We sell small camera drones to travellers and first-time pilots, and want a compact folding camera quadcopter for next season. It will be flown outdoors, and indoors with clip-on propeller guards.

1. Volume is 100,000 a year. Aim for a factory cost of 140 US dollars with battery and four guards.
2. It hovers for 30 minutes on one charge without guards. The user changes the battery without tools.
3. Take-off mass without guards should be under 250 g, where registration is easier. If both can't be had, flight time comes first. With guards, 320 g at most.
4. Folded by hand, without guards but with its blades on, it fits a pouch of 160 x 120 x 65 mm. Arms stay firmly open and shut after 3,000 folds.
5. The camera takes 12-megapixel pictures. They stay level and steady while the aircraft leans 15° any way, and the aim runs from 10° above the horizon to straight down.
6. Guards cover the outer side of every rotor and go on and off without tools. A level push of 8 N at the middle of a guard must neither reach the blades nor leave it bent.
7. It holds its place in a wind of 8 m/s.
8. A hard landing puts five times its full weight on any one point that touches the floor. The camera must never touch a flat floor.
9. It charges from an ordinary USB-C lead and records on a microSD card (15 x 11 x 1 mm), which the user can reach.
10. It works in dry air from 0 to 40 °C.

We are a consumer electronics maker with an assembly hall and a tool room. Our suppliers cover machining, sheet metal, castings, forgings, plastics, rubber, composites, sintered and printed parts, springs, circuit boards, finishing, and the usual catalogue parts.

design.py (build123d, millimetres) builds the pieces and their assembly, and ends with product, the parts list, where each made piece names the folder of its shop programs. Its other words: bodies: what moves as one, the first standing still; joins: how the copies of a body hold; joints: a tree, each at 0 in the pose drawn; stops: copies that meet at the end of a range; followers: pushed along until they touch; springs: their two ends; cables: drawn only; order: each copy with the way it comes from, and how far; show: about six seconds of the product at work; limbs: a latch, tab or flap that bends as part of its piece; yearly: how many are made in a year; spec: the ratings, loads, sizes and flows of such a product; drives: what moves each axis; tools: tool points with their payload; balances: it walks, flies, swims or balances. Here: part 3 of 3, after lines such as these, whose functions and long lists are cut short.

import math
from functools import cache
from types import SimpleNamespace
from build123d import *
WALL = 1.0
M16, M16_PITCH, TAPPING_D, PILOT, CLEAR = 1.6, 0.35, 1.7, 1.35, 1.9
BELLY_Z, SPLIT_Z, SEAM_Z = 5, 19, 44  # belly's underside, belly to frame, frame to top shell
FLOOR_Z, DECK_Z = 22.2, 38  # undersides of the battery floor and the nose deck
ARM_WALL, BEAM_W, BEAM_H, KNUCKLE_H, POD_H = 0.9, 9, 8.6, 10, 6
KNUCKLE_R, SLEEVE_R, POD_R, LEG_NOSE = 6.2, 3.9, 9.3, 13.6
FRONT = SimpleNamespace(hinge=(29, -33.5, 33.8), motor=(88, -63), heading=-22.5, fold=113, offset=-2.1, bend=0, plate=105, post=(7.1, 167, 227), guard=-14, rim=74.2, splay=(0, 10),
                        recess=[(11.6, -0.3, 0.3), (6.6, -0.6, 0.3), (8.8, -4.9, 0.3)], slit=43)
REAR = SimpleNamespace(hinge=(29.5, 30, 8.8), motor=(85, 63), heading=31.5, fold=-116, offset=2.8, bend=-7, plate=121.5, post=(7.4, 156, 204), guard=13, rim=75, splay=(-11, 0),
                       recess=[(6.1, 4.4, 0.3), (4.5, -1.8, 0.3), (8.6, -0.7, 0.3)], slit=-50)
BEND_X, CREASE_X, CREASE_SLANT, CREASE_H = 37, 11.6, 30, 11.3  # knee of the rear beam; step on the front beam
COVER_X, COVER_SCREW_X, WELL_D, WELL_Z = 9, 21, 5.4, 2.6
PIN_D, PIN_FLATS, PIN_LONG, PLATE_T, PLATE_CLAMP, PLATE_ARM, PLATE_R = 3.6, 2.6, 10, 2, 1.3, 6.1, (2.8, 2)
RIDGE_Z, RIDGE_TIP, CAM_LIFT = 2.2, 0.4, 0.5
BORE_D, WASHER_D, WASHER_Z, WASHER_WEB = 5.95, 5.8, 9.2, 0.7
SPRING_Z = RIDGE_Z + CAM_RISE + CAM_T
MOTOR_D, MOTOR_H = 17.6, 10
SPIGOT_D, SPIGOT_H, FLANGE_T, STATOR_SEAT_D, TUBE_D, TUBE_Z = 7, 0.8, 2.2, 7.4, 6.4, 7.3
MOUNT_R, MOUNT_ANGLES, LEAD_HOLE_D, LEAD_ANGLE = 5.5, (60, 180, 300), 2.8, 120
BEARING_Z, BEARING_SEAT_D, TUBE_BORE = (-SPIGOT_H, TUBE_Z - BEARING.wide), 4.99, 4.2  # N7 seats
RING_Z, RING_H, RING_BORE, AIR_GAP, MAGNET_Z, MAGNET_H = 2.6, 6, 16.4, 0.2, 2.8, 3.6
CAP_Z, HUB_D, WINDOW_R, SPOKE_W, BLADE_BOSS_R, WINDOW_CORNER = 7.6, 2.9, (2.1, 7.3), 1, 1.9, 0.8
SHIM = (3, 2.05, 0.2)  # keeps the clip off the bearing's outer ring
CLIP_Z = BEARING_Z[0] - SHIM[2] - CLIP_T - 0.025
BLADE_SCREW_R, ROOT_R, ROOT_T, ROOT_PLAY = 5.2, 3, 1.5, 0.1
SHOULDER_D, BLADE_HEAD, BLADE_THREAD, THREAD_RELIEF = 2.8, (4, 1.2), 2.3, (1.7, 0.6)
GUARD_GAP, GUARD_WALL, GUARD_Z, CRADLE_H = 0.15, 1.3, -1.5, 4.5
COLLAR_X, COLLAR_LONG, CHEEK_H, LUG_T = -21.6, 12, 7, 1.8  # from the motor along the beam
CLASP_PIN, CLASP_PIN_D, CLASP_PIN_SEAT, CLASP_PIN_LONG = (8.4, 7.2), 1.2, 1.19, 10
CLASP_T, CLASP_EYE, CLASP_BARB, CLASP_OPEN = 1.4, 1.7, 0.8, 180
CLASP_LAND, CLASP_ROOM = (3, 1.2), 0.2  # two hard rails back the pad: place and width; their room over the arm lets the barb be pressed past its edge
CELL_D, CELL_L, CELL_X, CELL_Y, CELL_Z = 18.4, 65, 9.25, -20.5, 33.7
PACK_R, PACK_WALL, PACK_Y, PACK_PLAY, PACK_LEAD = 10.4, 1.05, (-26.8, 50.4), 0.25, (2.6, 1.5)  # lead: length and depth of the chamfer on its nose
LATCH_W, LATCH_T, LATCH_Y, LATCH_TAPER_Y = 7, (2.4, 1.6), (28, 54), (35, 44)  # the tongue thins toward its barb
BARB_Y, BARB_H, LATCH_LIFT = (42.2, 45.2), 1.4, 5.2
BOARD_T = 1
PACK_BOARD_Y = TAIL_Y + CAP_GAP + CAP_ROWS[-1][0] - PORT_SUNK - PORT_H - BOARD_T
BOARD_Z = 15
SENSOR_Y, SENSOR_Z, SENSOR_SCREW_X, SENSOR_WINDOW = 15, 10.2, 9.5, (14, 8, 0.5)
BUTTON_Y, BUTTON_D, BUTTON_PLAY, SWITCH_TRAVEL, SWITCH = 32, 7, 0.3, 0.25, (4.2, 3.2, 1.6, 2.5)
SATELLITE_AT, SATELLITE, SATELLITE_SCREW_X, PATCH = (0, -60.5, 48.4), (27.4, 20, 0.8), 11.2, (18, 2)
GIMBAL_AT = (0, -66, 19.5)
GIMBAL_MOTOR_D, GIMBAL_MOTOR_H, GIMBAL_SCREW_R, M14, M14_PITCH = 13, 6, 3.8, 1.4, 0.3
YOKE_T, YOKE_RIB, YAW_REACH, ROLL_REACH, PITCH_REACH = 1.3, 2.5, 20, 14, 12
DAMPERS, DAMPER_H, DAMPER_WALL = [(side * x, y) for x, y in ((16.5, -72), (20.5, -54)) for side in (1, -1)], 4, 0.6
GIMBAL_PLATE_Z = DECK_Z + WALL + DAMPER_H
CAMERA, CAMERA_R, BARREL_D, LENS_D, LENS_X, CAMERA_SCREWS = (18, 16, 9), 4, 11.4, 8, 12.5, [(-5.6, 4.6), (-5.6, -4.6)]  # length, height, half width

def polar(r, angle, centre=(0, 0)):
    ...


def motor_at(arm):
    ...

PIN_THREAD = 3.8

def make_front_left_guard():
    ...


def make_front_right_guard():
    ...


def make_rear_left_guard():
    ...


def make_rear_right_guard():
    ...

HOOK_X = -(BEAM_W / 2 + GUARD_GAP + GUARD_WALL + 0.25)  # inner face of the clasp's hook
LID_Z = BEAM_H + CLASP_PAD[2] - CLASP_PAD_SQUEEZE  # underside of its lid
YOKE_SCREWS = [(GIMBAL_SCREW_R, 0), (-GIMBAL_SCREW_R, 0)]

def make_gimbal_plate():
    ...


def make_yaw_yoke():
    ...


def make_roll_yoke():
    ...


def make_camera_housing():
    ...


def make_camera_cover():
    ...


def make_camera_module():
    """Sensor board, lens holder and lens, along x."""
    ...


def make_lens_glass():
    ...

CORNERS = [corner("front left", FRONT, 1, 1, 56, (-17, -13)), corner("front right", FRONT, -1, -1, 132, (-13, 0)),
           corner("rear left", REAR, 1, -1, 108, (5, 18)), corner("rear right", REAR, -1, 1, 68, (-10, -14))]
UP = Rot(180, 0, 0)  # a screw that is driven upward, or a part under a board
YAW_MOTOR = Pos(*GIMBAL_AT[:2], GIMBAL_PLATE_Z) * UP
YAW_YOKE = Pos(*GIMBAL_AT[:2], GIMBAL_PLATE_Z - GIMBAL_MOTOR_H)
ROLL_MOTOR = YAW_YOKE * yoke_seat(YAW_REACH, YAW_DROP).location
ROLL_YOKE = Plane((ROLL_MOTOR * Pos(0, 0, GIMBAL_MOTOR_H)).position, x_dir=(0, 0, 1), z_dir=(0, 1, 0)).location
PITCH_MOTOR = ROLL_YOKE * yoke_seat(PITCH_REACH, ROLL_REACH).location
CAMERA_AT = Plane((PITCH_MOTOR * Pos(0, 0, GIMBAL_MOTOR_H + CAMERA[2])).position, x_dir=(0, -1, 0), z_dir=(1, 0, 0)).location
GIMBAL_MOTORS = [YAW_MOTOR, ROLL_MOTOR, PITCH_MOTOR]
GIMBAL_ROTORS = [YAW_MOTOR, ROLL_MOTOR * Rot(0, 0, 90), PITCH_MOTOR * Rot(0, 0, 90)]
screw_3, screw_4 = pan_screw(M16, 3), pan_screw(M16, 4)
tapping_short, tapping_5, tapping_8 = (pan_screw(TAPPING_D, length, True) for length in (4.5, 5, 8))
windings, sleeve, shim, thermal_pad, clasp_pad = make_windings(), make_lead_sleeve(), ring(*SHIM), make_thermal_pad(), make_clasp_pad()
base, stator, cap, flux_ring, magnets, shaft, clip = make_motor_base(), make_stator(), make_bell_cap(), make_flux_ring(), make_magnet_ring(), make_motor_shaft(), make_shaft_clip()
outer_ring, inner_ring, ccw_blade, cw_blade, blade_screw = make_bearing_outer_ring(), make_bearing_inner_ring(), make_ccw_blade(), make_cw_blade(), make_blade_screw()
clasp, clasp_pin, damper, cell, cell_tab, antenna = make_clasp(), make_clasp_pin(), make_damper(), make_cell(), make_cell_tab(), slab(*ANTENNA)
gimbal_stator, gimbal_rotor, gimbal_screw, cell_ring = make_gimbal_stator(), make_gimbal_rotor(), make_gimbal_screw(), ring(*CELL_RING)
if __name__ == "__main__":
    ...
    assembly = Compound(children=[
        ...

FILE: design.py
        *[c.motor * Pos(0, 0, z) * outer_ring for c in CORNERS for z in BEARING_Z],  # Motor bearing outer ring
        *[c.motor * Pos(0, 0, z) * inner_ring for c in CORNERS for z in BEARING_Z],  # Motor bearing inner ring
        *[c.motor * Pos(*polar(MOUNT_R, a), -ARM_WALL - 1) * UP * screw_4 for c in CORNERS for a in MOUNT_ANGLES],  # Motor screw, thread lock
        *[c.bell * cap for c in CORNERS],  # Bell cap
        *[c.bell * Pos(0, 0, RING_Z) * flux_ring for c in CORNERS],  # Flux ring
        *[c.bell * magnets for c in CORNERS],  # Motor rotor magnets
        *[c.bell * shaft for c in CORNERS],  # Motor shaft
        *[c.bell * Pos(0, 0, BEARING_Z[0] - SHIM[2]) * shim for c in CORNERS],  # Shaft shim
        *[c.bell * Pos(0, 0, CLIP_Z) * clip for c in CORNERS],  # Shaft clip
        *[place * ccw_blade for c in CORNERS if c.spin > 0 for place in c.blades],  # Propeller blade CCW
        *[place * cw_blade for c in CORNERS if c.spin < 0 for place in c.blades],  # Propeller blade CW
        *[place * blade_screw for c in CORNERS for place in c.pivots],  # Blade screw, thread lock
        CORNERS[0].place * make_front_left_guard(),  # Front left guard-1
        CORNERS[1].place * make_front_right_guard(),  # Front right guard-1
        CORNERS[2].place * make_rear_left_guard(),  # Rear left guard-1
        CORNERS[3].place * make_rear_right_guard(),  # Rear right guard-1
        *[c.collar * clasp for c in CORNERS],  # Guard clasp
        *[c.collar * Pos(0, LID_Z, 0) * Rot(90, 0, 0) * clasp_pad for c in CORNERS],  # Clasp pad
        *[c.collar * Pos(*CLASP_PIN, -CLASP_PIN_LONG / 2) * clasp_pin for c in CORNERS],  # Clasp pin
        Location((0, 0, GIMBAL_PLATE_Z)) * make_gimbal_plate(),  # Gimbal plate-1
        *[Location((x, y, DECK_Z + WALL)) * damper for x, y in DAMPERS],  # Gimbal damper
        *[place * gimbal_stator for place in GIMBAL_MOTORS],  # Gimbal motor stator
        *[place * gimbal_rotor for place in GIMBAL_ROTORS],  # Gimbal motor rotor
        *[place * Pos(x, y, -YOKE_T) * UP * gimbal_screw for place in GIMBAL_MOTORS for x, y in YOKE_SCREWS],  # Gimbal stator screw
        *[place * Pos(x, y, GIMBAL_MOTOR_H + YOKE_T) * gimbal_screw for place in GIMBAL_ROTORS for x, y in YOKE_SCREWS],  # Gimbal rotor screw
        YAW_YOKE * make_yaw_yoke(),  # Yaw yoke-1
        ROLL_YOKE * make_roll_yoke(),  # Roll yoke-1
        CAMERA_AT * make_camera_housing(),  # Camera housing-1
        CAMERA_AT * UP * make_camera_cover(),  # Camera cover-1
        CAMERA_AT * make_camera_module(),  # Camera module-1
        CAMERA_AT * make_lens_glass(),  # Lens glass-1
        *[CAMERA_AT * Pos(x, y, -1) * UP * tapping_5 for x, y in CAMERA_SCREWS],  # Camera screw
    ])


# ---------------------------------------------------------------- product
WHITE, DARK = "white plastic", "dark grey plastic"


def made(folder, material, finish, **more):
    return {"folder": folder, "material": material, "finish": finish, **more}


def bought(name, material, finish, grams, **more):
    return {"bought": name, "material": material, "finish": finish, "grams": grams, **more}


def thread(male, d, pitch, start, end):
    return {"male": male, "d": d, "pitch": pitch, "from": list(start), "to": list(end)}


def copies(name, *numbers):
    return [f"{name}-{n}" for n in numbers]


def xyz(v):
    return [round(c, 3) for c in v]


def put(names, way=None, travel=30):
    return {"put": [names] if isinstance(names, str) else names, **({"from": xyz(way), "travel": travel} if way else {})}


def cable(d, finish, *stations):
    """A cable through stations (body, point), heading at each from the one before to the one after."""
    points = [Vector(*p) for _, p in stations]
    ways = [((b - a).normalized() if i else Vector()) + ((c - b).normalized() if c != b else Vector()) for i, (a, b, c) in enumerate(zip(points[:1] + points, points, points[1:] + points[-1:]))]
    return {"d": d, "finish": finish, "through": [[body, xyz(p), xyz(w.normalized())] for (body, _), p, w in zip(stations, points, ways)]}


ABOVE, BELOW, BEHIND, AHEAD = (0, 0, 1), (0, 0, -1), (0, 1, 0), (0, -1, 0)
GIMBAL_MOTOR = "brushless gimbal motor 1003, hollow shaft of 3 bore, ball bearings, linear Hall angle encoder"
ROTOR_MOTOR = "frameless brushless outrunner motor 1403, 9 teeth, 12 poles, 2900 KV, 7.2 V, sensorless"
MOTOR_BEARING = "ball bearing MR52ZZ 2 x 5 x 2.5"
SWITCH_NAME = "tactile switch 4.2 x 3.2 x 2.5, surface mount, 1.6 N"
FINE_SCREW = bought("wafer head screw M1.4 x 3, head 3 x 0.6, cross recess, stainless, with locking patch", "stainless steel 304", "stainless steel", 0.06, threads=[thread(True, M14, M14_PITCH, (0, 0, 0), (0, 0, -3))])
PIECES = {
    "Frame": made("frame", "PC-ABS", WHITE), "Top shell": made("top_shell", "PC-ABS", WHITE), "Belly shell": made("belly", "PC-ABS", WHITE),
    "Strip": made("strip", "PC", "black plastic"), "Power button": made("button", "PC", "clear"), "Sensor window": made("sensor_window", "PC", "clear"),
    "Heat spreader": made("heat_spreader", "aluminium A380", "aluminium"), "Thermal pad": made("thermal_pad", "silicone", "#7fa8d8 rubber"),
    "Shield can": made("shield_can", "nickel silver", "nickel"), "Core board": made("core_board", "FR4", "green"), "Drive board": made("drive_board", "FR4", "green"),
    "Satellite board": made("satellite_board", "FR4", "green"), "Battery board": made("battery_board", "FR4", "green"),
    "Battery tray": made("battery_tray", "PC-ABS V0", WHITE), "Battery lid": made("battery_lid", "PC-ABS V0", WHITE), "Tail cap": made("tail_cap", "PC-ABS V0", WHITE),
    "Link strap": made("link_strap", "copper", "copper"), "Cell tab": made("cell_tab", "copper", "copper"),
    **{f"{c.name.capitalize()} {kind}": made(f"{c.name} {kind}".replace(" ", "_"), material, WHITE)
       for c in CORNERS for kind, material in (("arm", "PA6-GF30"), ("cover", "PA6-GF30"), ("guard", "ABS"))},
    "Guard clasp": made("clasp", "ABS", WHITE), "Clasp pad": made("clasp_pad", "foam", "grey rubber"),
    "Hinge pin": made("hinge_pin", "stainless steel 420", "stainless steel",
                      threads=[thread(False, M16, M16_PITCH, (0, 0, PIN_LONG), (0, 0, PIN_LONG - PIN_THREAD)), thread(False, M16, M16_PITCH, (PLATE_ARM, 0, -PLATE_T), (PLATE_ARM, 0, 0))]),
    "Arm cam": made("arm_cam", "stainless steel 420", "stainless steel"), "Sliding cam": made("sliding_cam", "stainless steel 420", "stainless steel"),
    "Hinge spring": made("hinge_spring", "spring steel", "steel"), "Hinge washer": made("hinge_washer", "stainless steel 304", "stainless steel"),
    "Motor base": made("motor_base", "aluminium 6061-T6", "aluminium", threads=[thread(False, M16, M16_PITCH, (*polar(MOUNT_R, a), 0), (*polar(MOUNT_R, a), FLANGE_T)) for a in MOUNT_ANGLES]),
    "Bell cap": made("bell_cap", "aluminium 6061-T6", "aluminium", threads=[thread(False, M16, M16_PITCH, (x, 0, MOTOR_H - THREAD_RELIEF[1]), (x, 0, CAP_Z)) for x in (BLADE_SCREW_R, -BLADE_SCREW_R)]),
    "Flux ring": made("flux_ring", "free-cutting steel 11SMnPb30", "nickel"), "Motor shaft": made("motor_shaft", "stainless steel 420", "stainless steel"),
    "Propeller blade CCW": made("blade_ccw", "PA6-GF30", "black plastic"), "Propeller blade CW": made("blade_cw", "PA6-GF30", "black plastic"),
    "Blade screw, thread lock": made("blade_screw", "bolt steel 23MnB4", "blackened steel", threads=[thread(True, M16, M16_PITCH, (0, 0, -M16_PITCH), (0, 0, -BLADE_THREAD))]),
    "Gimbal plate": made("gimbal_plate", "PA6-GF30", DARK), "Gimbal damper": made("damper", "silicone", "grey rubber"),
    "Yaw yoke": made("yaw_yoke", "PA6-GF30", DARK), "Roll yoke": made("roll_yoke", "PA6-GF30", DARK),
    "Camera housing": made("camera_housing", "PC-ABS", DARK), "Camera cover": made("camera_cover", "PC-ABS", DARK),
    "Motor stator": bought(ROTOR_MOTOR, "laminated silicon steel", "blackened steel", 1.5), "Motor windings": bought(ROTOR_MOTOR, "copper", "copper", 1.5),
    "Motor rotor magnets": bought(ROTOR_MOTOR, "neodymium magnets", "nickel", 1.2),
    "Motor bearing outer ring": bought(MOTOR_BEARING, "bearing steel 100Cr6", "steel", 0.12), "Motor bearing inner ring": bought(MOTOR_BEARING, "bearing steel 100Cr6", "steel", 0.07),
    "Shaft clip": {"bought": "DIN6799 1.5"}, "Shaft shim": bought("shim washer 2 x 3 x 0.2, brass", "brass C260", "brass", 0.006),
    "Clasp pin": bought(f"knurled hinge pin {CLASP_PIN_D} x {CLASP_PIN_LONG} for plastics, stainless", "stainless steel 304", "stainless steel", 0.09),
    "Lead sleeve": bought("silicone sleeving 2.8 x 2.2, cut to length", "silicone", "black rubber", 0.01),
    "Gimbal motor stator": bought(GIMBAL_MOTOR, "aluminium, silicon steel and copper", "dark grey paint", 1.4, threads=[thread(False, M14, M14_PITCH, (x, y, 0), (x, y, 2.6)) for x, y in YOKE_SCREWS]),
    "Gimbal motor rotor": bought(GIMBAL_MOTOR, "aluminium, steel and magnets", "dark grey paint", 1.3,
                                 threads=[thread(False, M14, M14_PITCH, (x, y, GIMBAL_MOTOR_H), (x, y, 3.95)) for x, y in YOKE_SCREWS]),
    "Gimbal stator screw": FINE_SCREW, "Gimbal rotor screw": FINE_SCREW,
    "Camera module": bought("camera module, 1/2.6 inch 12 MP sensor, f/2.0 lens, with inertial sensor, 3.3 V 0.5 W", "glass epoxy, plastic and glass", "black plastic", 2.2),
    "Lens glass": bought("coated glass window 9 x 0.6", "glass", "clear", 0.1),
    "Downward sensor": bought("optical flow camera and time-of-flight rangefinder module, 3.3 V 0.15 W", "glass epoxy", "black plastic", 0.9),
    "Processor": bought("image and flight processor with memory, BGA 12 x 12, 2.5 W", "epoxy", "black plastic", 0.4),
    "Patch antenna": bought("ceramic GNSS patch antenna 18 x 18 x 2", "ceramic", "#d8c8a8 plastic", 3.2),
    "Radio antenna": bought("printed strip antenna 5.8 GHz with coax lead", "glass epoxy", "black plastic", 0.15),
    "Power switch": bought(SWITCH_NAME, "plastic and steel", "steel", 0.05), "Power switch plunger": bought(SWITCH_NAME, "plastic", "black plastic", 0.01),
    "Card socket": bought("microSD card socket, push-push, surface mount, 15 x 14 x 1.8", "plastic and steel", "steel", 0.6),
    "Charging socket": bought("USB-C receptacle, upright, 8.9 x 3.2 x 7", "plastic and steel", "steel", 0.4),
    "Cell": bought("lithium-ion cell 18650, 3.6 V, 2.8 Ah, 25 A", "steel can", "#3f7f5f plastic", 46),
    "Insulating ring": bought("self-adhesive fishpaper insulating ring 17.4 x 9 x 0.3", "card", "#2f5f4f paint", 0.06),
    "Battery plug": bought("blade battery plug, 8 poles, 30 A", "PA6-GF30 and copper", "black plastic", 0.7),  # three blades to each lead, and two for the gauge
    "Battery socket": bought("blade battery socket, 8 poles, 30 A", "PA6-GF30 and copper", "black plastic", 1.2),
    **{name: {"bought": "TAPPING 1.7x5"} for name in ("Nose screw", "Belly screw", "Drive board screw", "Socket screw", "Cover screw", "Camera screw")},
    **{name: {"bought": "TAPPING 1.7x4.5"} for name in ("Tail screw", "Sensor screw", "Satellite board screw")},
    "Core board screw": {"bought": "TAPPING 1.7x8"}, "Hinge plate screw, nylon patch": {"bought": "ISO7045 M1.6x3"},
    "Hinge end screw, thread lock": {"bought": "ISO7045 M1.6x4"}, "Motor screw, thread lock": {"bought": "ISO7045 M1.6x4"},
}

BODIES = {
    "frame": ["Frame-1"],
    "button": ["Power button-1"], "plunger": ["Power switch plunger-1"],
    "battery": ["Battery tray-1", "Battery lid-1", "Tail cap-1", "Link strap-1", "Battery plug-1", "Battery board-1", "Charging socket-1", *copies("Cell", 1, 2), *copies("Cell tab", 1, 2), *copies("Insulating ring", 1, 2)],
    "yaw yoke": ["Yaw yoke-1", "Gimbal motor rotor-1", "Gimbal motor stator-2", *copies("Gimbal rotor screw", 1, 2), *copies("Gimbal stator screw", 3, 4)],
    "roll yoke": ["Roll yoke-1", "Gimbal motor rotor-2", "Gimbal motor stator-3", *copies("Gimbal rotor screw", 3, 4), *copies("Gimbal stator screw", 5, 6)],
    "camera": ["Camera housing-1", "Camera cover-1", "Camera module-1", "Lens glass-1", "Gimbal motor rotor-3", *copies("Gimbal rotor screw", 5, 6), *copies("Camera screw", 1, 2)],
}

JOINS = [["Strip-1", "Top shell-1", "glue"], ["Sensor window-1", "Belly shell-1", "glue"], ["Processor-1", "Core board-1", "solder"], ["Power switch-1", "Drive board-1", "solder"],
         ["Shield can-1", "Core board-1", "solder"], ["Card socket-1", "Core board-1", "solder"], ["Charging socket-1", "Battery board-1", "solder"], ["Patch antenna-1", "Satellite board-1", "solder"],
         ["Battery lid-1", "Battery tray-1", "weld"], ["Tail cap-1", "Battery tray-1", "weld"], ["Tail cap-1", "Battery lid-1", "weld"],
         *([f"Cell-{n}", other, how] for n in (1, 2) for other, how in (("Link strap-1", "weld"), (f"Cell tab-{n}", "weld"), (f"Insulating ring-{n}", "glue"), ("Battery tray-1", "glue"))),
         *([tab, "Battery board-1", "solder"] for tab in copies("Cell tab", 1, 2)),
         ["Camera module-1", "Camera housing-1", "glue"], ["Lens glass-1", "Camera housing-1", "glue"],
         ["Radio antenna-1", "Front left cover-1", "glue"], ["Radio antenna-2", "Front right cover-1", "glue"]]
JOINTS = [
    {"name": "gimbal yaw", "type": "hinge", "on": "frame", "moves": "yaw yoke", "at": xyz(YAW_MOTOR.position), "axis": [0, 0, 1], "range": [-20, 20]},
    {"name": "gimbal roll", "type": "hinge", "on": "yaw yoke", "moves": "roll yoke", "at": xyz(ROLL_MOTOR.position), "axis": [0, 1, 0], "range": [-35, 35]},
    {"name": "gimbal pitch", "type": "hinge", "on": "roll yoke", "moves": "camera", "at": xyz(PITCH_MOTOR.position), "axis": [-1, 0, 0], "range": [-110, 35]},
    {"name": "power button", "type": "slide", "on": "frame", "moves": "button", "at": [0, BUTTON_Y, BELLY_Z], "axis": [0, 0, 1], "range": [0, BUTTON_PLAY + SWITCH_TRAVEL]},
    {"name": "power switch", "type": "slide", "on": "frame", "moves": "plunger", "at": [0, BUTTON_Y, BOARD_Z], "axis": [0, 0, 1], "range": [0, SWITCH_TRAVEL]},
    {"name": "battery", "type": "slide", "on": "frame", "moves": "battery", "at": [0, 0, CELL_Z], "axis": [0, 1, 0], "range": [0, 85], "comes_out": True,
     "after": {"battery latch": LATCH_LIFT}, "holds_by": ["Battery tray-1", "Frame-1"]},
]
STOPS = [{"joint": "power button", "at": 0, "between": ["Power button-1", "Belly shell-1"]}, {"joint": "power switch", "at": SWITCH_TRAVEL, "between": ["Power switch plunger-1", "Power switch-1"]},
         {"joint": "battery", "at": 0, "between": ["Battery plug-1", "Battery socket-1"]}]
LIMBS = [{"name": "battery latch", "of": "Battery tray-1", "box": [[-LATCH_W / 2 - 0.3, LATCH_Y[0] + 0.5, -PACK_R - 2], [LATCH_W / 2 + 0.3, LATCH_Y[1] + 1, LATCH_T[0] + 0.3 - PACK_R]],
          "at": [0, LATCH_Y[0] + 0.5, CELL_Z + LATCH_T[0] / 2 - PACK_R], "axis": [1, 0, 0], "range": [0, LATCH_LIFT]}]
DRIVES = [{"joint": f"gimbal {axis}", "by": [f"Gimbal motor stator-{n}", f"Gimbal motor rotor-{n}"], "rated": 0.003, "peak": 0.006, "speed": 360} for n, axis in enumerate(("yaw", "roll", "pitch"), 1)]
FOLLOWERS = [{"joint": "power switch", "between": ["Power switch plunger-1", "Power button-1"], "toward": -1}]
SPRINGS, ARM_STEPS, BLADE_STEPS, GUARD_STEPS = [], [], [], []
HOOK_OPEN, GUARD_OFF = 7, 80
CLASP_PRESSED = -round(math.degrees(CLASP_ROOM / (CLASP_PIN[0] + CLASP_LAND[0] + CLASP_LAND[1] / 2)), 2)  # the outer rail lands on the arm
BLADE_SWING = 125  # a blade has no stop: it swings until it meets its fellow, at 100 to 145 degrees as that one lies


def stowed(c):
    """What is done to one arm before it folds: the guard comes off and both blades are laid back along the beam, a little away from the flank."""
    reach = c.place.position - c.motor.position
    back = math.degrees(math.atan2(reach.Y, reach.X)) + c.side * math.copysign(14, c.arm.fold)
    return {f"{c.name} hook": HOOK_OPEN, f"{c.name} clasp": CLASP_OPEN, f"{c.name} guard": GUARD_OFF, f"{c.name} rotor": round(c.spin * (back - 90 - c.rotor) % 360, 1),
            f"{c.name} blade 1": 90 - c.swings[0], f"{c.name} blade 2": -90 - c.swings[1]}


for n, c in enumerate(CORNERS, 1):
    title, pair, name = c.name.capitalize(), (2 * n - 1, 2 * n), c.name
    arm_copy, cover, guard = f"{title} arm-1", f"{title} cover-1", f"{title} guard-1"
    blades = copies(f"Propeller blade {'CCW' if c.spin > 0 else 'CW'}", *((1, 2) if c.arm is FRONT else (3, 4)))
    motor_screws, antennas = copies("Motor screw, thread lock", 3 * n - 2, 3 * n - 1, 3 * n), [f"Radio antenna-{n}"] if c.arm is FRONT else []
    outer, inner, blade_screws = copies("Motor bearing outer ring", *pair), copies("Motor bearing inner ring", *pair), copies("Blade screw, thread lock", *pair)
    stack, fold = Plane(c.hinge).z_dir, abs(c.arm.fold)
    BODIES |= {f"{name} arm": [arm_copy, cover, f"Cover screw-{n}", f"Arm cam-{n}", f"Motor base-{n}", f"Motor stator-{n}", f"Motor windings-{n}", f"Lead sleeve-{n}", *outer, *motor_screws, *antennas],
               f"{name} cam": [f"Sliding cam-{n}"],
               f"{name} bell": [f"Bell cap-{n}", f"Flux ring-{n}", f"Motor rotor magnets-{n}", f"Motor shaft-{n}", f"Shaft shim-{n}", f"Shaft clip-{n}", *inner, *blade_screws],
               f"{name} blade 1": blades[:1], f"{name} blade 2": blades[1:], f"{name} guard": [guard, f"Clasp pin-{n}"], f"{name} clasp": [f"Guard clasp-{n}", f"Clasp pad-{n}"]}
    JOINS += [[f"Motor stator-{n}", f"Motor base-{n}", "glue"], [f"Flux ring-{n}", f"Bell cap-{n}", "glue"], [f"Motor rotor magnets-{n}", f"Flux ring-{n}", "glue"],
              [f"Motor shaft-{n}", f"Bell cap-{n}", "press"], [f"Shaft clip-{n}", f"Motor shaft-{n}", "snap"], [f"Clasp pin-{n}", guard, "press"], [f"Lead sleeve-{n}", f"Motor base-{n}", "glue"],
              [f"Clasp pad-{n}", f"Guard clasp-{n}", "glue"], *([ring_copy, f"Motor base-{n}", "press"] for ring_copy in outer)]
    rear = CORNERS[n + 1] if c.arm is FRONT else None  # the rear arm folds first, as the front leg passes behind its hinge
    JOINTS += [
        {"name": f"{name} fold", "type": "hinge", "on": "frame", "moves": f"{name} arm", "at": xyz(c.hinge.position), "axis": [0, 0, c.side * math.copysign(1, c.arm.fold)], "range": [0, fold],
         "holds_by": [f"Sliding cam-{n}", f"Arm cam-{n}"], "lifted": True, "after": {**stowed(c), **({**stowed(rear), f"{rear.name} fold": abs(REAR.fold)} if rear else {})}},
        {"name": f"{name} cam", "type": "slide", "on": "frame", "moves": f"{name} cam", "at": xyz(c.hinge.position), "axis": xyz(stack), "range": [-0.1, CAM_LIFT + 0.1]},
        {"name": f"{name} rotor", "type": "hinge", "on": f"{name} arm", "moves": f"{name} bell", "at": xyz(c.motor.position), "axis": [0, 0, c.spin]},
        *({"name": f"{name} blade {k}", "type": "hinge", "on": f"{name} bell", "moves": f"{name} blade {k}", "at": xyz(pivot.position), "axis": [0, 0, 1], "holds_by": "load",
           "range": [end * BLADE_SWING - swing for end in (-1, 1)]} for k, (pivot, swing) in enumerate(zip(c.pivots, c.swings), 1)),
        {"name": f"{name} guard", "type": "slide", "on": f"{name} arm", "moves": f"{name} guard", "at": xyz(c.motor.position), "axis": [0, 0, -1], "range": [0, GUARD_OFF], "comes_out": True, "lifted": True,
         "after": {f"{name} hook": HOOK_OPEN, f"{name} clasp": CLASP_OPEN}, "holds_by": [f"Clasp pad-{n}", arm_copy]},
        {"name": f"{name} clasp", "type": "hinge", "on": f"{name} guard", "moves": f"{name} clasp", "at": xyz((c.collar * Pos(*CLASP_PIN, 0)).position), "axis": xyz(-Plane(c.collar).z_dir),
         "range": [CLASP_PRESSED, CLASP_OPEN], "after": {f"{name} hook": HOOK_OPEN}, "holds_by": [f"Guard clasp-{n}", guard]}]
    LIMBS.append({"name": f"{name} hook", "of": f"Guard clasp-{n}", "box": [[HOOK_X - 2, GUARD_Z - 3, -COLLAR_LONG], [HOOK_X + 1.5, BEAM_H, COLLAR_LONG]],
                  "at": xyz((c.collar * Pos(HOOK_X - CLASP_T / 2, BEAM_H, 0)).position), "axis": xyz(-Plane(c.collar).z_dir), "range": [0, HOOK_OPEN]})
    STOPS += [{"joint": f"{name} fold", "at": at, "between": [arm_copy, "Frame-1"]} for at in (0, fold)]
    STOPS += [{"joint": f"{name} guard", "at": 0, "between": [guard, arm_copy]}, {"joint": f"{name} clasp", "at": CLASP_PRESSED, "between": [f"Guard clasp-{n}", arm_copy]}]
    FOLLOWERS.append({"joint": f"{name} cam", "between": [f"Sliding cam-{n}", f"Arm cam-{n}"], "toward": -1})
    SPRINGS.append({"copy": f"Hinge spring-{n}", "from": [f"{name} cam", xyz(c.hinge.position + stack * SPRING_Z)], "to": ["frame", xyz(c.hinge.position + stack * WASHER_Z)]})
    DRIVES.append({"joint": f"{name} rotor", "by": [f"Motor stator-{n}", f"Motor rotor magnets-{n}"], "rated": 0.008, "peak": 0.016, "speed": 15000 * 6})
    ARM_STEPS += [
        {"group": f"bell {n}", "steps": [put(f"Bell cap-{n}"), put(f"Motor shaft-{n}", ABOVE), put(f"Flux ring-{n}", BELOW), put(f"Motor rotor magnets-{n}", BELOW)]},
        {"group": f"motor {n}", "steps": [put(f"Motor base-{n}"), put([outer[0], inner[0]], BELOW), put([outer[1], inner[1]], ABOVE), put(f"Lead sleeve-{n}", ABOVE),
                                          put([f"Motor stator-{n}", f"Motor windings-{n}"], ABOVE), put(f"@bell {n}", ABOVE), put(f"Shaft shim-{n}", BELOW), put(f"Shaft clip-{n}", -Plane(c.bell).x_dir)]},
        *([{"group": f"leg {n}", "steps": [put(cover), put(antennas, Plane(c.place * Rot(0, 0.93, 0)).z_dir, 40)]}] if antennas else []),
        {"group": f"arm {n}", "steps": [put(arm_copy), put(f"@motor {n}", ABOVE), put(f"@leg {n}" if antennas else cover, BELOW), put([*motor_screws, f"Cover screw-{n}"], BELOW, 50),
                                        put(f"Hinge pin-{n}", -stack), *(put(f"{part}-{n}", stack) for part in ("Arm cam", "Sliding cam", "Hinge spring", "Hinge washer", "Hinge end screw, thread lock"))]},
        put(f"@arm {n}", stack, 70), put(f"Hinge plate screw, nylon patch-{n}", -stack, 40)]
    BLADE_STEPS += [put(blades, ABOVE, 40), put(blade_screws, ABOVE, 40)]
    GUARD_STEPS += [{"group": f"clasp {n}", "steps": [put(f"Guard clasp-{n}"), put(f"Clasp pad-{n}", BELOW)]},
                    put(guard, BELOW, 70), put(f"@clasp {n}", ABOVE, 50), put(f"Clasp pin-{n}", Plane(c.place * Rot(0, 0, c.side * c.arm.bend)).x_dir * -1, 14)]

ORDER = [
    put("Frame-1"), *ARM_STEPS,
    {"group": "camera", "steps": [put("Camera housing-1"), put(["Gimbal motor stator-3", "Gimbal motor rotor-3"], (1, 0, 0)), put(copies("Gimbal rotor screw", 5, 6), (-1, 0, 0)),
                                  put("Camera module-1", (-1, 0, 0)), put("Camera cover-1", (-1, 0, 0)), put(copies("Camera screw", 1, 2), (-1, 0, 0)), put("Lens glass-1", AHEAD)]},
    {"group": "roll", "steps": [put("Roll yoke-1"), put(["Gimbal motor stator-2", "Gimbal motor rotor-2"], BEHIND), put(copies("Gimbal rotor screw", 3, 4), AHEAD),
                                put("@camera", (-1, 0, 0), 40), put(copies("Gimbal stator screw", 5, 6), (1, 0, 0))]},
    {"group": "gimbal", "steps": [put("Yaw yoke-1"), put(["Gimbal motor stator-1", "Gimbal motor rotor-1"], ABOVE), put(copies("Gimbal rotor screw", 1, 2), BELOW),
                                  put("@roll", AHEAD, 50), put(copies("Gimbal stator screw", 3, 4), BEHIND)]},
    put(copies("Gimbal damper", 1, 2, 3, 4), ABOVE), put("Gimbal plate-1", ABOVE), put("@gimbal", BELOW, 50), put(copies("Gimbal stator screw", 1, 2), ABOVE),
    put("Battery socket-1", ABOVE), put(copies("Socket screw", 1, 2), ABOVE),
    {"group": "receiver", "steps": [put("Satellite board-1"), put("Patch antenna-1", ABOVE)]},
    {"group": "top", "steps": [put("Top shell-1"), put("Strip-1", BELOW), put("@receiver", BELOW), put(copies("Satellite board screw", 1, 2), BELOW)]},
    put("@top", ABOVE), put(copies("Nose screw", 1, 2) + copies("Tail screw", 1, 2), BELOW, 50),
    # the battery socket's leads swing down out of the hull, and are soldered in before the drive board is lifted; the motor leads are soldered from below afterward
    {"group": "drive", "steps": [put("Drive board-1"), put(["Power switch-1", "Power switch plunger-1"], BELOW)]},
    put("@drive", BELOW), put(copies("Drive board screw", 1, 2, 3, 4), BELOW),
    {"group": "core", "steps": [put("Core board-1"), put(["Shield can-1", "Card socket-1"], ABOVE), put("Processor-1", BELOW), put(copies("Thermal pad", 1, 2), BELOW)]},
    put("@core", BELOW), put("Heat spreader-1", BELOW), put(copies("Core board screw", 1, 2, 3), BELOW),
    # every plug is now pressed on from below
    {"group": "belly", "steps": [put("Belly shell-1"), put("Sensor window-1", BELOW), put("Downward sensor-1", ABOVE), put(copies("Sensor screw", 1, 2), ABOVE), put("Power button-1", ABOVE)]},
    put("@belly", BELOW), put(copies("Belly screw", 1, 2, 3, 4), BELOW),
    *BLADE_STEPS,
    # the pack is soldered up on the bench, and then laid into its tray
    {"group": "cells", "steps": [put("Link strap-1"), *({"group": f"cell {n}", "steps": [put(f"Cell-{n}"), put(f"Insulating ring-{n}", way)]} for n, way in ((1, BEHIND), (2, AHEAD))),
                                 put("@cell 1", BEHIND), put("@cell 2", BEHIND), put(copies("Cell tab", 1, 2), BEHIND),                                  {"group": "charger", "steps": [put("Battery board-1"), put("Charging socket-1", BEHIND)]}, put("@charger", BEHIND)]},
    {"group": "pack", "steps": [put("Battery tray-1"), put("@cells", ABOVE), put("Battery plug-1", ABOVE), put("Battery lid-1", ABOVE), put("Tail cap-1", BEHIND)]},
    put("@pack", BEHIND, 90),
    *GUARD_STEPS,
]

# Rails
#   pack 7.2 V (6 to 8.4), 4.8 A mean, 21 A peak: cells -> copper tabs -> 30 A fuse, 1 mOhm shunt and two 0.7 mOhm protection switches on the battery board -> plug and socket
#     -> two 16 AWG leads -> drive board. At the peak they drop 0.06 V of the 0.17 V that trips the protection, so only a short circuit does; the pack's gauge reports charge,
#     both cells' volts and temperature over two more blades, and the aircraft turns home long before a cell is empty
#   USB-C 5 V, 1.8 A -> boost charger on the battery board -> cells
#   drive board: 3.3 V, 0.1 A from a step-down converter for its controller; the power button wakes the controller, which switches the pack's volts on to the gate drivers and the link flex
#   core board: 3.3 V, 0.8 A mean and 1.2 A peak for radio, card, sensors and camera; 0.9 V, 2.8 A for the processor
#   in hover: rotors 18.5 W at the shafts and 27.8 W from the pack, core board with camera and sensors 6 W, gimbal 0.5 W, drive controller 0.5 W
# Loads
#   rotor motors (each 1 A from the pack in hover, 1.5 A in the phases; 4.9 A in both at peak torque): three 20 mOhm half bridges, a gate driver, a shunt and its amplifier each on the drive board,
#     which lose 0.15 W in hover and 1.4 W at the peak; three 28 AWG leads through the arm, soldered in; position is read from the current
#   gimbal motors (0.3 A each): one STSPIN233 bridge each on the core board, phases and Hall signals on the gimbal flex
#   camera: fine coax through the three hollow shafts to the core board, with video, clock, reset and control bus for the processor, and a bus of its own for the inertial sensor
#   satellite receiver and compass: six-way ribbon; downward sensors: four wires on a keyed plug, with a loop that lets the belly lie beside the frame
#   antennas: one coax from each front leg to the radio. There are no brakes, fans or stop button; the controller shuts the bridges down
BOARD_TOP = BOARD_Z + BOARD_T
PHASE_PAD_X, PHASE_PAD_Y, PHASE_PITCH = 18.2, {True: 18.3, False: 27.6}, 2.9  # keyed by front
LEAD_CLIMB = 2.2
SUPPLY_PADS, GAUGE_PADS = [(3.4, 11.5), (-3.4, 11.5)], [(0.8, 14), (-0.8, 14)]
SENSOR_PLUG, COAX_PLUG, CAMERA_PLUG, GIMBAL_PLUG, RECEIVER_PLUG, LINK_PLUGS = (16.5, 4.6), (14, -34), (3.9, -35.7), (-5.5, -35.7), (-17, -11), [(-16.5, 3.5), (0, 17.5)]  # all on the boards' undersides
PLUG_Z, EDGE_Y = BOARD_Z - 0.9, -39.55  # where a lead leaves its plug, and where it passes the core board's front edge
GIMBAL_CORES = [((0.4, 0.4, 0.4), 1), ((0.4, 0.4, -0.2), 1), ((-0.4, 0.4, -0.4), 8), ((-0.4, 0.4, 0.2), 8), ((-0.5, -0.5, 0), 15), ((0, -0.7, 0), 15)]
PACK_LEAD_PADS, PACK_GAUGE_PADS, MIDDLE_PAD = [(1.8, 6.9), (-1.8, 6.9)], [(1, -5.1), (-1, -5.1)], (0, -3.2)  # (x, z from the cells' axes)


def arm_run(c, z, start):
    """From start in the pod along the beam and round the hinge sleeve, z above the arm's underside; in front it climbs to pass over the post."""
    arm, body, wrap = c.arm, f"{c.name} arm", SLEEVE_R + 0.75
    pod = motor_at(arm)
    if arm is FRONT:
        beam, turns = [(pod[0] - 11, 0.4), (COVER_SCREW_X, arm.offset + 2.75), (11, 0.6), (6.6, 1.3)], (45, 85, 125, 165)
    else:
        beam, turns = [(pod[0] - 10, 2.9), (BEND_X, arm.offset + 2), (COVER_SCREW_X, arm.offset + 2.6), (10, 3), (6, 0.6)], (-40, -80, -120, -160)
    root = z + LEAD_CLIMB * (arm is FRONT)
    return [*((body, c.point(*p)) for p in start), *((body, c.point(x, y, z if x > COVER_SCREW_X else root)) for x, y in beam),
            *((body if k < 1 else "frame", c.point(*polar(wrap, a), root)) for k, a in enumerate(turns))]


def motor_lead(c, k):
    x, y = polar(0.55, 120 * k, polar(MOUNT_R + 0.3, LEAD_ANGLE, motor_at(c.arm)))
    z, front = 3.3 + 0.8 * k, c.arm is FRONT
    level, pad = c.arm.hinge[2] + z, PHASE_PAD_Y[front] + PHASE_PITCH * (k - 1)
    run = arm_run(c, z, [(x, y, POD_H + 2.6), (x, y, POD_H - 0.6), (x - 2.9, y - 0.2, 2.3 + 0.8 * k)])
    if front:
        lane, flank = 17.7 - 0.8 * k, 21.1 + 0.8 * k
        way = [(22.9, -33.2, level + LEAD_CLIMB), (20.7 - 0.8 * k, -33.3, 37.4), (20.6 - 0.8 * k, -33.3, 31), (lane + 1.2, -33.3, 25), (lane, -28, 19.8), (lane, -21, 19.6), (flank, -2, 20.6 - 0.8 * (k == 2)),
               (flank, pad - 7, 19.6), (22, pad - 2.6, BOARD_TOP), (21.4, pad - 0.8, BOARD_Z - 2.4), (PHASE_PAD_X + 0.7, pad, BOARD_Z - 2.6), (PHASE_PAD_X, pad, BOARD_Z - 0.6), (PHASE_PAD_X, pad, BOARD_Z + 0.5)]
    else:
        way = [(23.8, 28.9, level - 0.4), (20.8, (pad + 30) / 2, level - 1), (PHASE_PAD_X, pad, BOARD_Z - 0.6), (PHASE_PAD_X, pad, BOARD_Z + 0.5)]
    return cable(0.7, ("red rubber", "white rubber", "black rubber")[k], *run, *(("frame", (c.side * px, py, pz)) for px, py, pz in way))


def antenna_lead(c):
    x, y = motor_at(FRONT)
    run = arm_run(c, 2.4, [(x + 11.1, y, 0.3), (x + 9, y, 2.2), (x + 2, y, 1.9), (x - 2.4, y + 3.8, 1.5)])
    way = [(23.2, -34, FRONT.hinge[2] + 2.4 + LEAD_CLIMB), (20.7, -35.2, 35.6), (20.2, -35.4, 24), (20, -35, 16), (18.4, -34.4, 13.2), (*COAX_PLUG, BOARD_Z - 1.4)]
    return cable(0.7, "grey rubber", *run, *(("frame", (c.side * px, py, pz)) for px, py, pz in way))


def gimbal_lead(d, finish, shift, first, plug):
    """From station first, through the hollow shafts that follow, to the core board."""
    gx, gy, gz = GIMBAL_AT
    way = [("camera", (2, gy, gz)), ("roll yoke", (12.6, gy, gz)), ("roll yoke", (15.1, gy + 2.6, gz + 1)), ("roll yoke", (14.9, gy + 6, gz + 5)), ("roll yoke", (12, gy + 8.2, gz + 7.9)),
           ("roll yoke", (7.5, gy + 10.4, gz + 4.6)), ("roll yoke", (2.8, gy + 11.7, gz + 1.2)), ("roll yoke", (0, gy + 13.2, gz)), ("yaw yoke", (0, gy + 19.9, gz)),
           ("yaw yoke", (2.2, gy + 22.4, gz + 1.8)), ("yaw yoke", (6, gy + 22.2, gz + 6.4)), ("yaw yoke", (7.9, gy + 19.4, gz + 9.4)), ("yaw yoke", (3.8, gy + 14.6, gz + 13.2)),
           ("yaw yoke", (0, gy + 3.2, gz + 14)), ("yaw yoke", (0, gy, gz + 16.4)), ("frame", (0, gy, GIMBAL_PLATE_Z)), ("frame", (0.9, gy + 2, GIMBAL_PLATE_Z + 2.2)),
           ("frame", (4, -52, 45.3)), ("frame", (4, -41, 45.2)), ("frame", (4, -37.6, 41))]
    stations = [(body, Vector(*p) + Vector(*shift)) for body, p in way[first:]]
    x = plug[0] + 2 * shift[0] + shift[2]
    home = [(4 + shift[0], -37.6, 34), (x, EDGE_Y + 0.3, 22), (x, EDGE_Y, BOARD_TOP + 1), (x, EDGE_Y, BOARD_Z - 0.6), (x, EDGE_Y + 1.6, PLUG_Z - 1), (x, plug[1], PLUG_Z)]
    return cable(d, finish, *stations, *(("frame", p) for p in home))


def in_pack(d, finish, *points):
    return cable(d, finish, *(("battery", (x, y, CELL_Z + z)) for x, y, z in points))


def in_frame(d, finish, *points):
    return cable(d, finish, *(("frame", p) for p in points))


def flat_cable(d, finish, wide, *points):
    return [in_frame(d, finish, *(Vector(*p) + Vector(*wide) * k for p in points)) for k in (-0.5, 0.5)]


CABLES = [
    *(motor_lead(c, k) for c in CORNERS for k in range(3)), *(antenna_lead(c) for c in CORNERS[:2]),
    gimbal_lead(0.7, "black rubber", (0, 0, 0), 0, CAMERA_PLUG),
    gimbal_lead(0.2, "black rubber", (0.35, -0.35, 0.35), 0, CAMERA_PLUG),
    *(gimbal_lead(0.2, "#b87820 plastic", shift, first, GIMBAL_PLUG) for shift, first in GIMBAL_CORES),
    *(in_frame(2, finish, (x, -32.8, CELL_Z - 3.4), (x, -32.8, 24.8), (x, -28, 20), (x, y - 4.6, 20), (x, y, BOARD_Z + 0.5)) for (x, y), finish in zip(SUPPLY_PADS, ("red rubber", "black rubber"))),
    *(in_frame(0.6, "yellow rubber", (7 * x, -32.8, CELL_Z - 3.4), (7 * x, -32.8, 24.8), (7 * x, -28, 20), (7 * x, y - 3, 20), (3 * x, y, 19.4), (x, y, BOARD_Z + 0.5)) for x, y in GAUGE_PADS),
    *flat_cable(0.2, "#b87820 plastic", (1.2, -1.2, 0), (*LINK_PLUGS[0], PLUG_Z), (-15.5, 7, 12.4), (-12, 9.6, 12.6), (-6, 15, 13.2), (*LINK_PLUGS[1], PLUG_Z)),
    *flat_cable(0.3, "white plastic", (0.6, 0.6, 0), (-4, -51.5, SATELLITE_AT[2] - 0.9), (-4, -47, 46.6), (-4, -41.5, 45.6), (-4, -37.6, 41), (-4, -37.6, 36), (-11, -36, 27), (-10.6, -30.5, 21), (-10, -23, 21),
                (-14, -15, 21), (-20.6, RECEIVER_PLUG[1] - 2, 21), (-22.8, RECEIVER_PLUG[1] - 2, 17), (-22.8, RECEIVER_PLUG[1] - 3, 10), (-21, RECEIVER_PLUG[1], 8), (-22.4, RECEIVER_PLUG[1] + 1, 11),
                (-22.4, RECEIVER_PLUG[1], 13.4), (RECEIVER_PLUG[0] - 4, RECEIVER_PLUG[1], PLUG_Z)),
    *flat_cable(0.4, "white plastic", (1.5, 0.8, 0), (4, SENSOR_Y - 3, SENSOR_Z + 1.1), (9, 9.5, SENSOR_Z + 1.8), (14, 5, 9), (15.5, -10, 7.6), (18, -15, 9), (20, -10, 10.4), (19, 6, 11), (17, 9, 12.6),
                (SENSOR_PLUG[0], SENSOR_PLUG[1] + 2, PLUG_Z)),
    *(in_pack(2, finish, (x, PACK_Y[0] + 2, 3.2), (x, PACK_Y[0] + 5.5, 7.2), (x, PACK_Y[0] + 9, 7.8), (x, PACK_Y[0] + 14, 7.8), (x, 38, 7.8), (x, 42, 7.8), (x, PACK_BOARD_Y - 1.5, z), (x, PACK_BOARD_Y + 0.5, z)) for (x, z), finish in zip(PACK_LEAD_PADS, ("red rubber", "black rubber"))),
    *(in_pack(0.6, "yellow rubber", (x, PACK_Y[0] + 2, -3.2), (x, PACK_Y[0] + 6, z), (x, 40, z), (x, PACK_BOARD_Y + 0.5, z)) for x, z in PACK_GAUGE_PADS),
    in_pack(0.6, "white rubber", (0, CELL_Y, -2.7), (0, CELL_Y + 5, MIDDLE_PAD[1] - 0.6), (0, 40, MIDDLE_PAD[1] - 0.6), (0, PACK_BOARD_Y + 0.5, MIDDLE_PAD[1])),
]


def spun(turns):
    return {f"{c.name} rotor": 360 * turns for c in CORNERS}


def folded(front, rear):
    return {f"{c.name} fold": front if c.arm is FRONT else rear for c in CORNERS}


product = {
    "name": "Compact folding camera quadcopter",
    "yearly": 100000,
    "balances": True,
    "pieces": PIECES, "bodies": BODIES, "joins": JOINS, "joints": JOINTS, "stops": STOPS, "limbs": LIMBS, "followers": FOLLOWERS, "springs": SPRINGS,
    "drives": DRIVES, "cables": CABLES, "order": ORDER,
    "tools": [{"on": "Lens glass-1", "at": xyz((CAMERA_AT * Pos(LENS_X - 0.3, 0, 0)).position), "payload_kg": 0}],
    "show": [{"move": folded(30, 20), "seconds": 0.7}, {"move": folded(0, 0), "seconds": 0.7},
             {"move": {**spun(3), "gimbal pitch": -110}, "seconds": 1.4, "steady": True},
             {"move": {**spun(6), "gimbal pitch": -20, "gimbal yaw": 20, "gimbal roll": 25}, "seconds": 1.2, "steady": True},
             {"move": {**spun(9), "gimbal pitch": 20, "gimbal yaw": -20, "gimbal roll": -25}, "seconds": 1.2, "steady": True},
             {"move": {**spun(11), "gimbal pitch": 0, "gimbal yaw": 0, "gimbal roll": 0}, "seconds": 1, "steady": True}],
    # 263 g with the standard battery; the four guards are estimated at 6 g each. Watts and hours hold without guards and to an empty pack; with guards it hovers about 29 minutes on 41 W
    "spec": {"grams": 287, "size": [328, 275, 56], "volts": 7.2, "watts": 34.8, "run_hours": 0.579, "celsius": [0, 40], "ambient": 40},
}
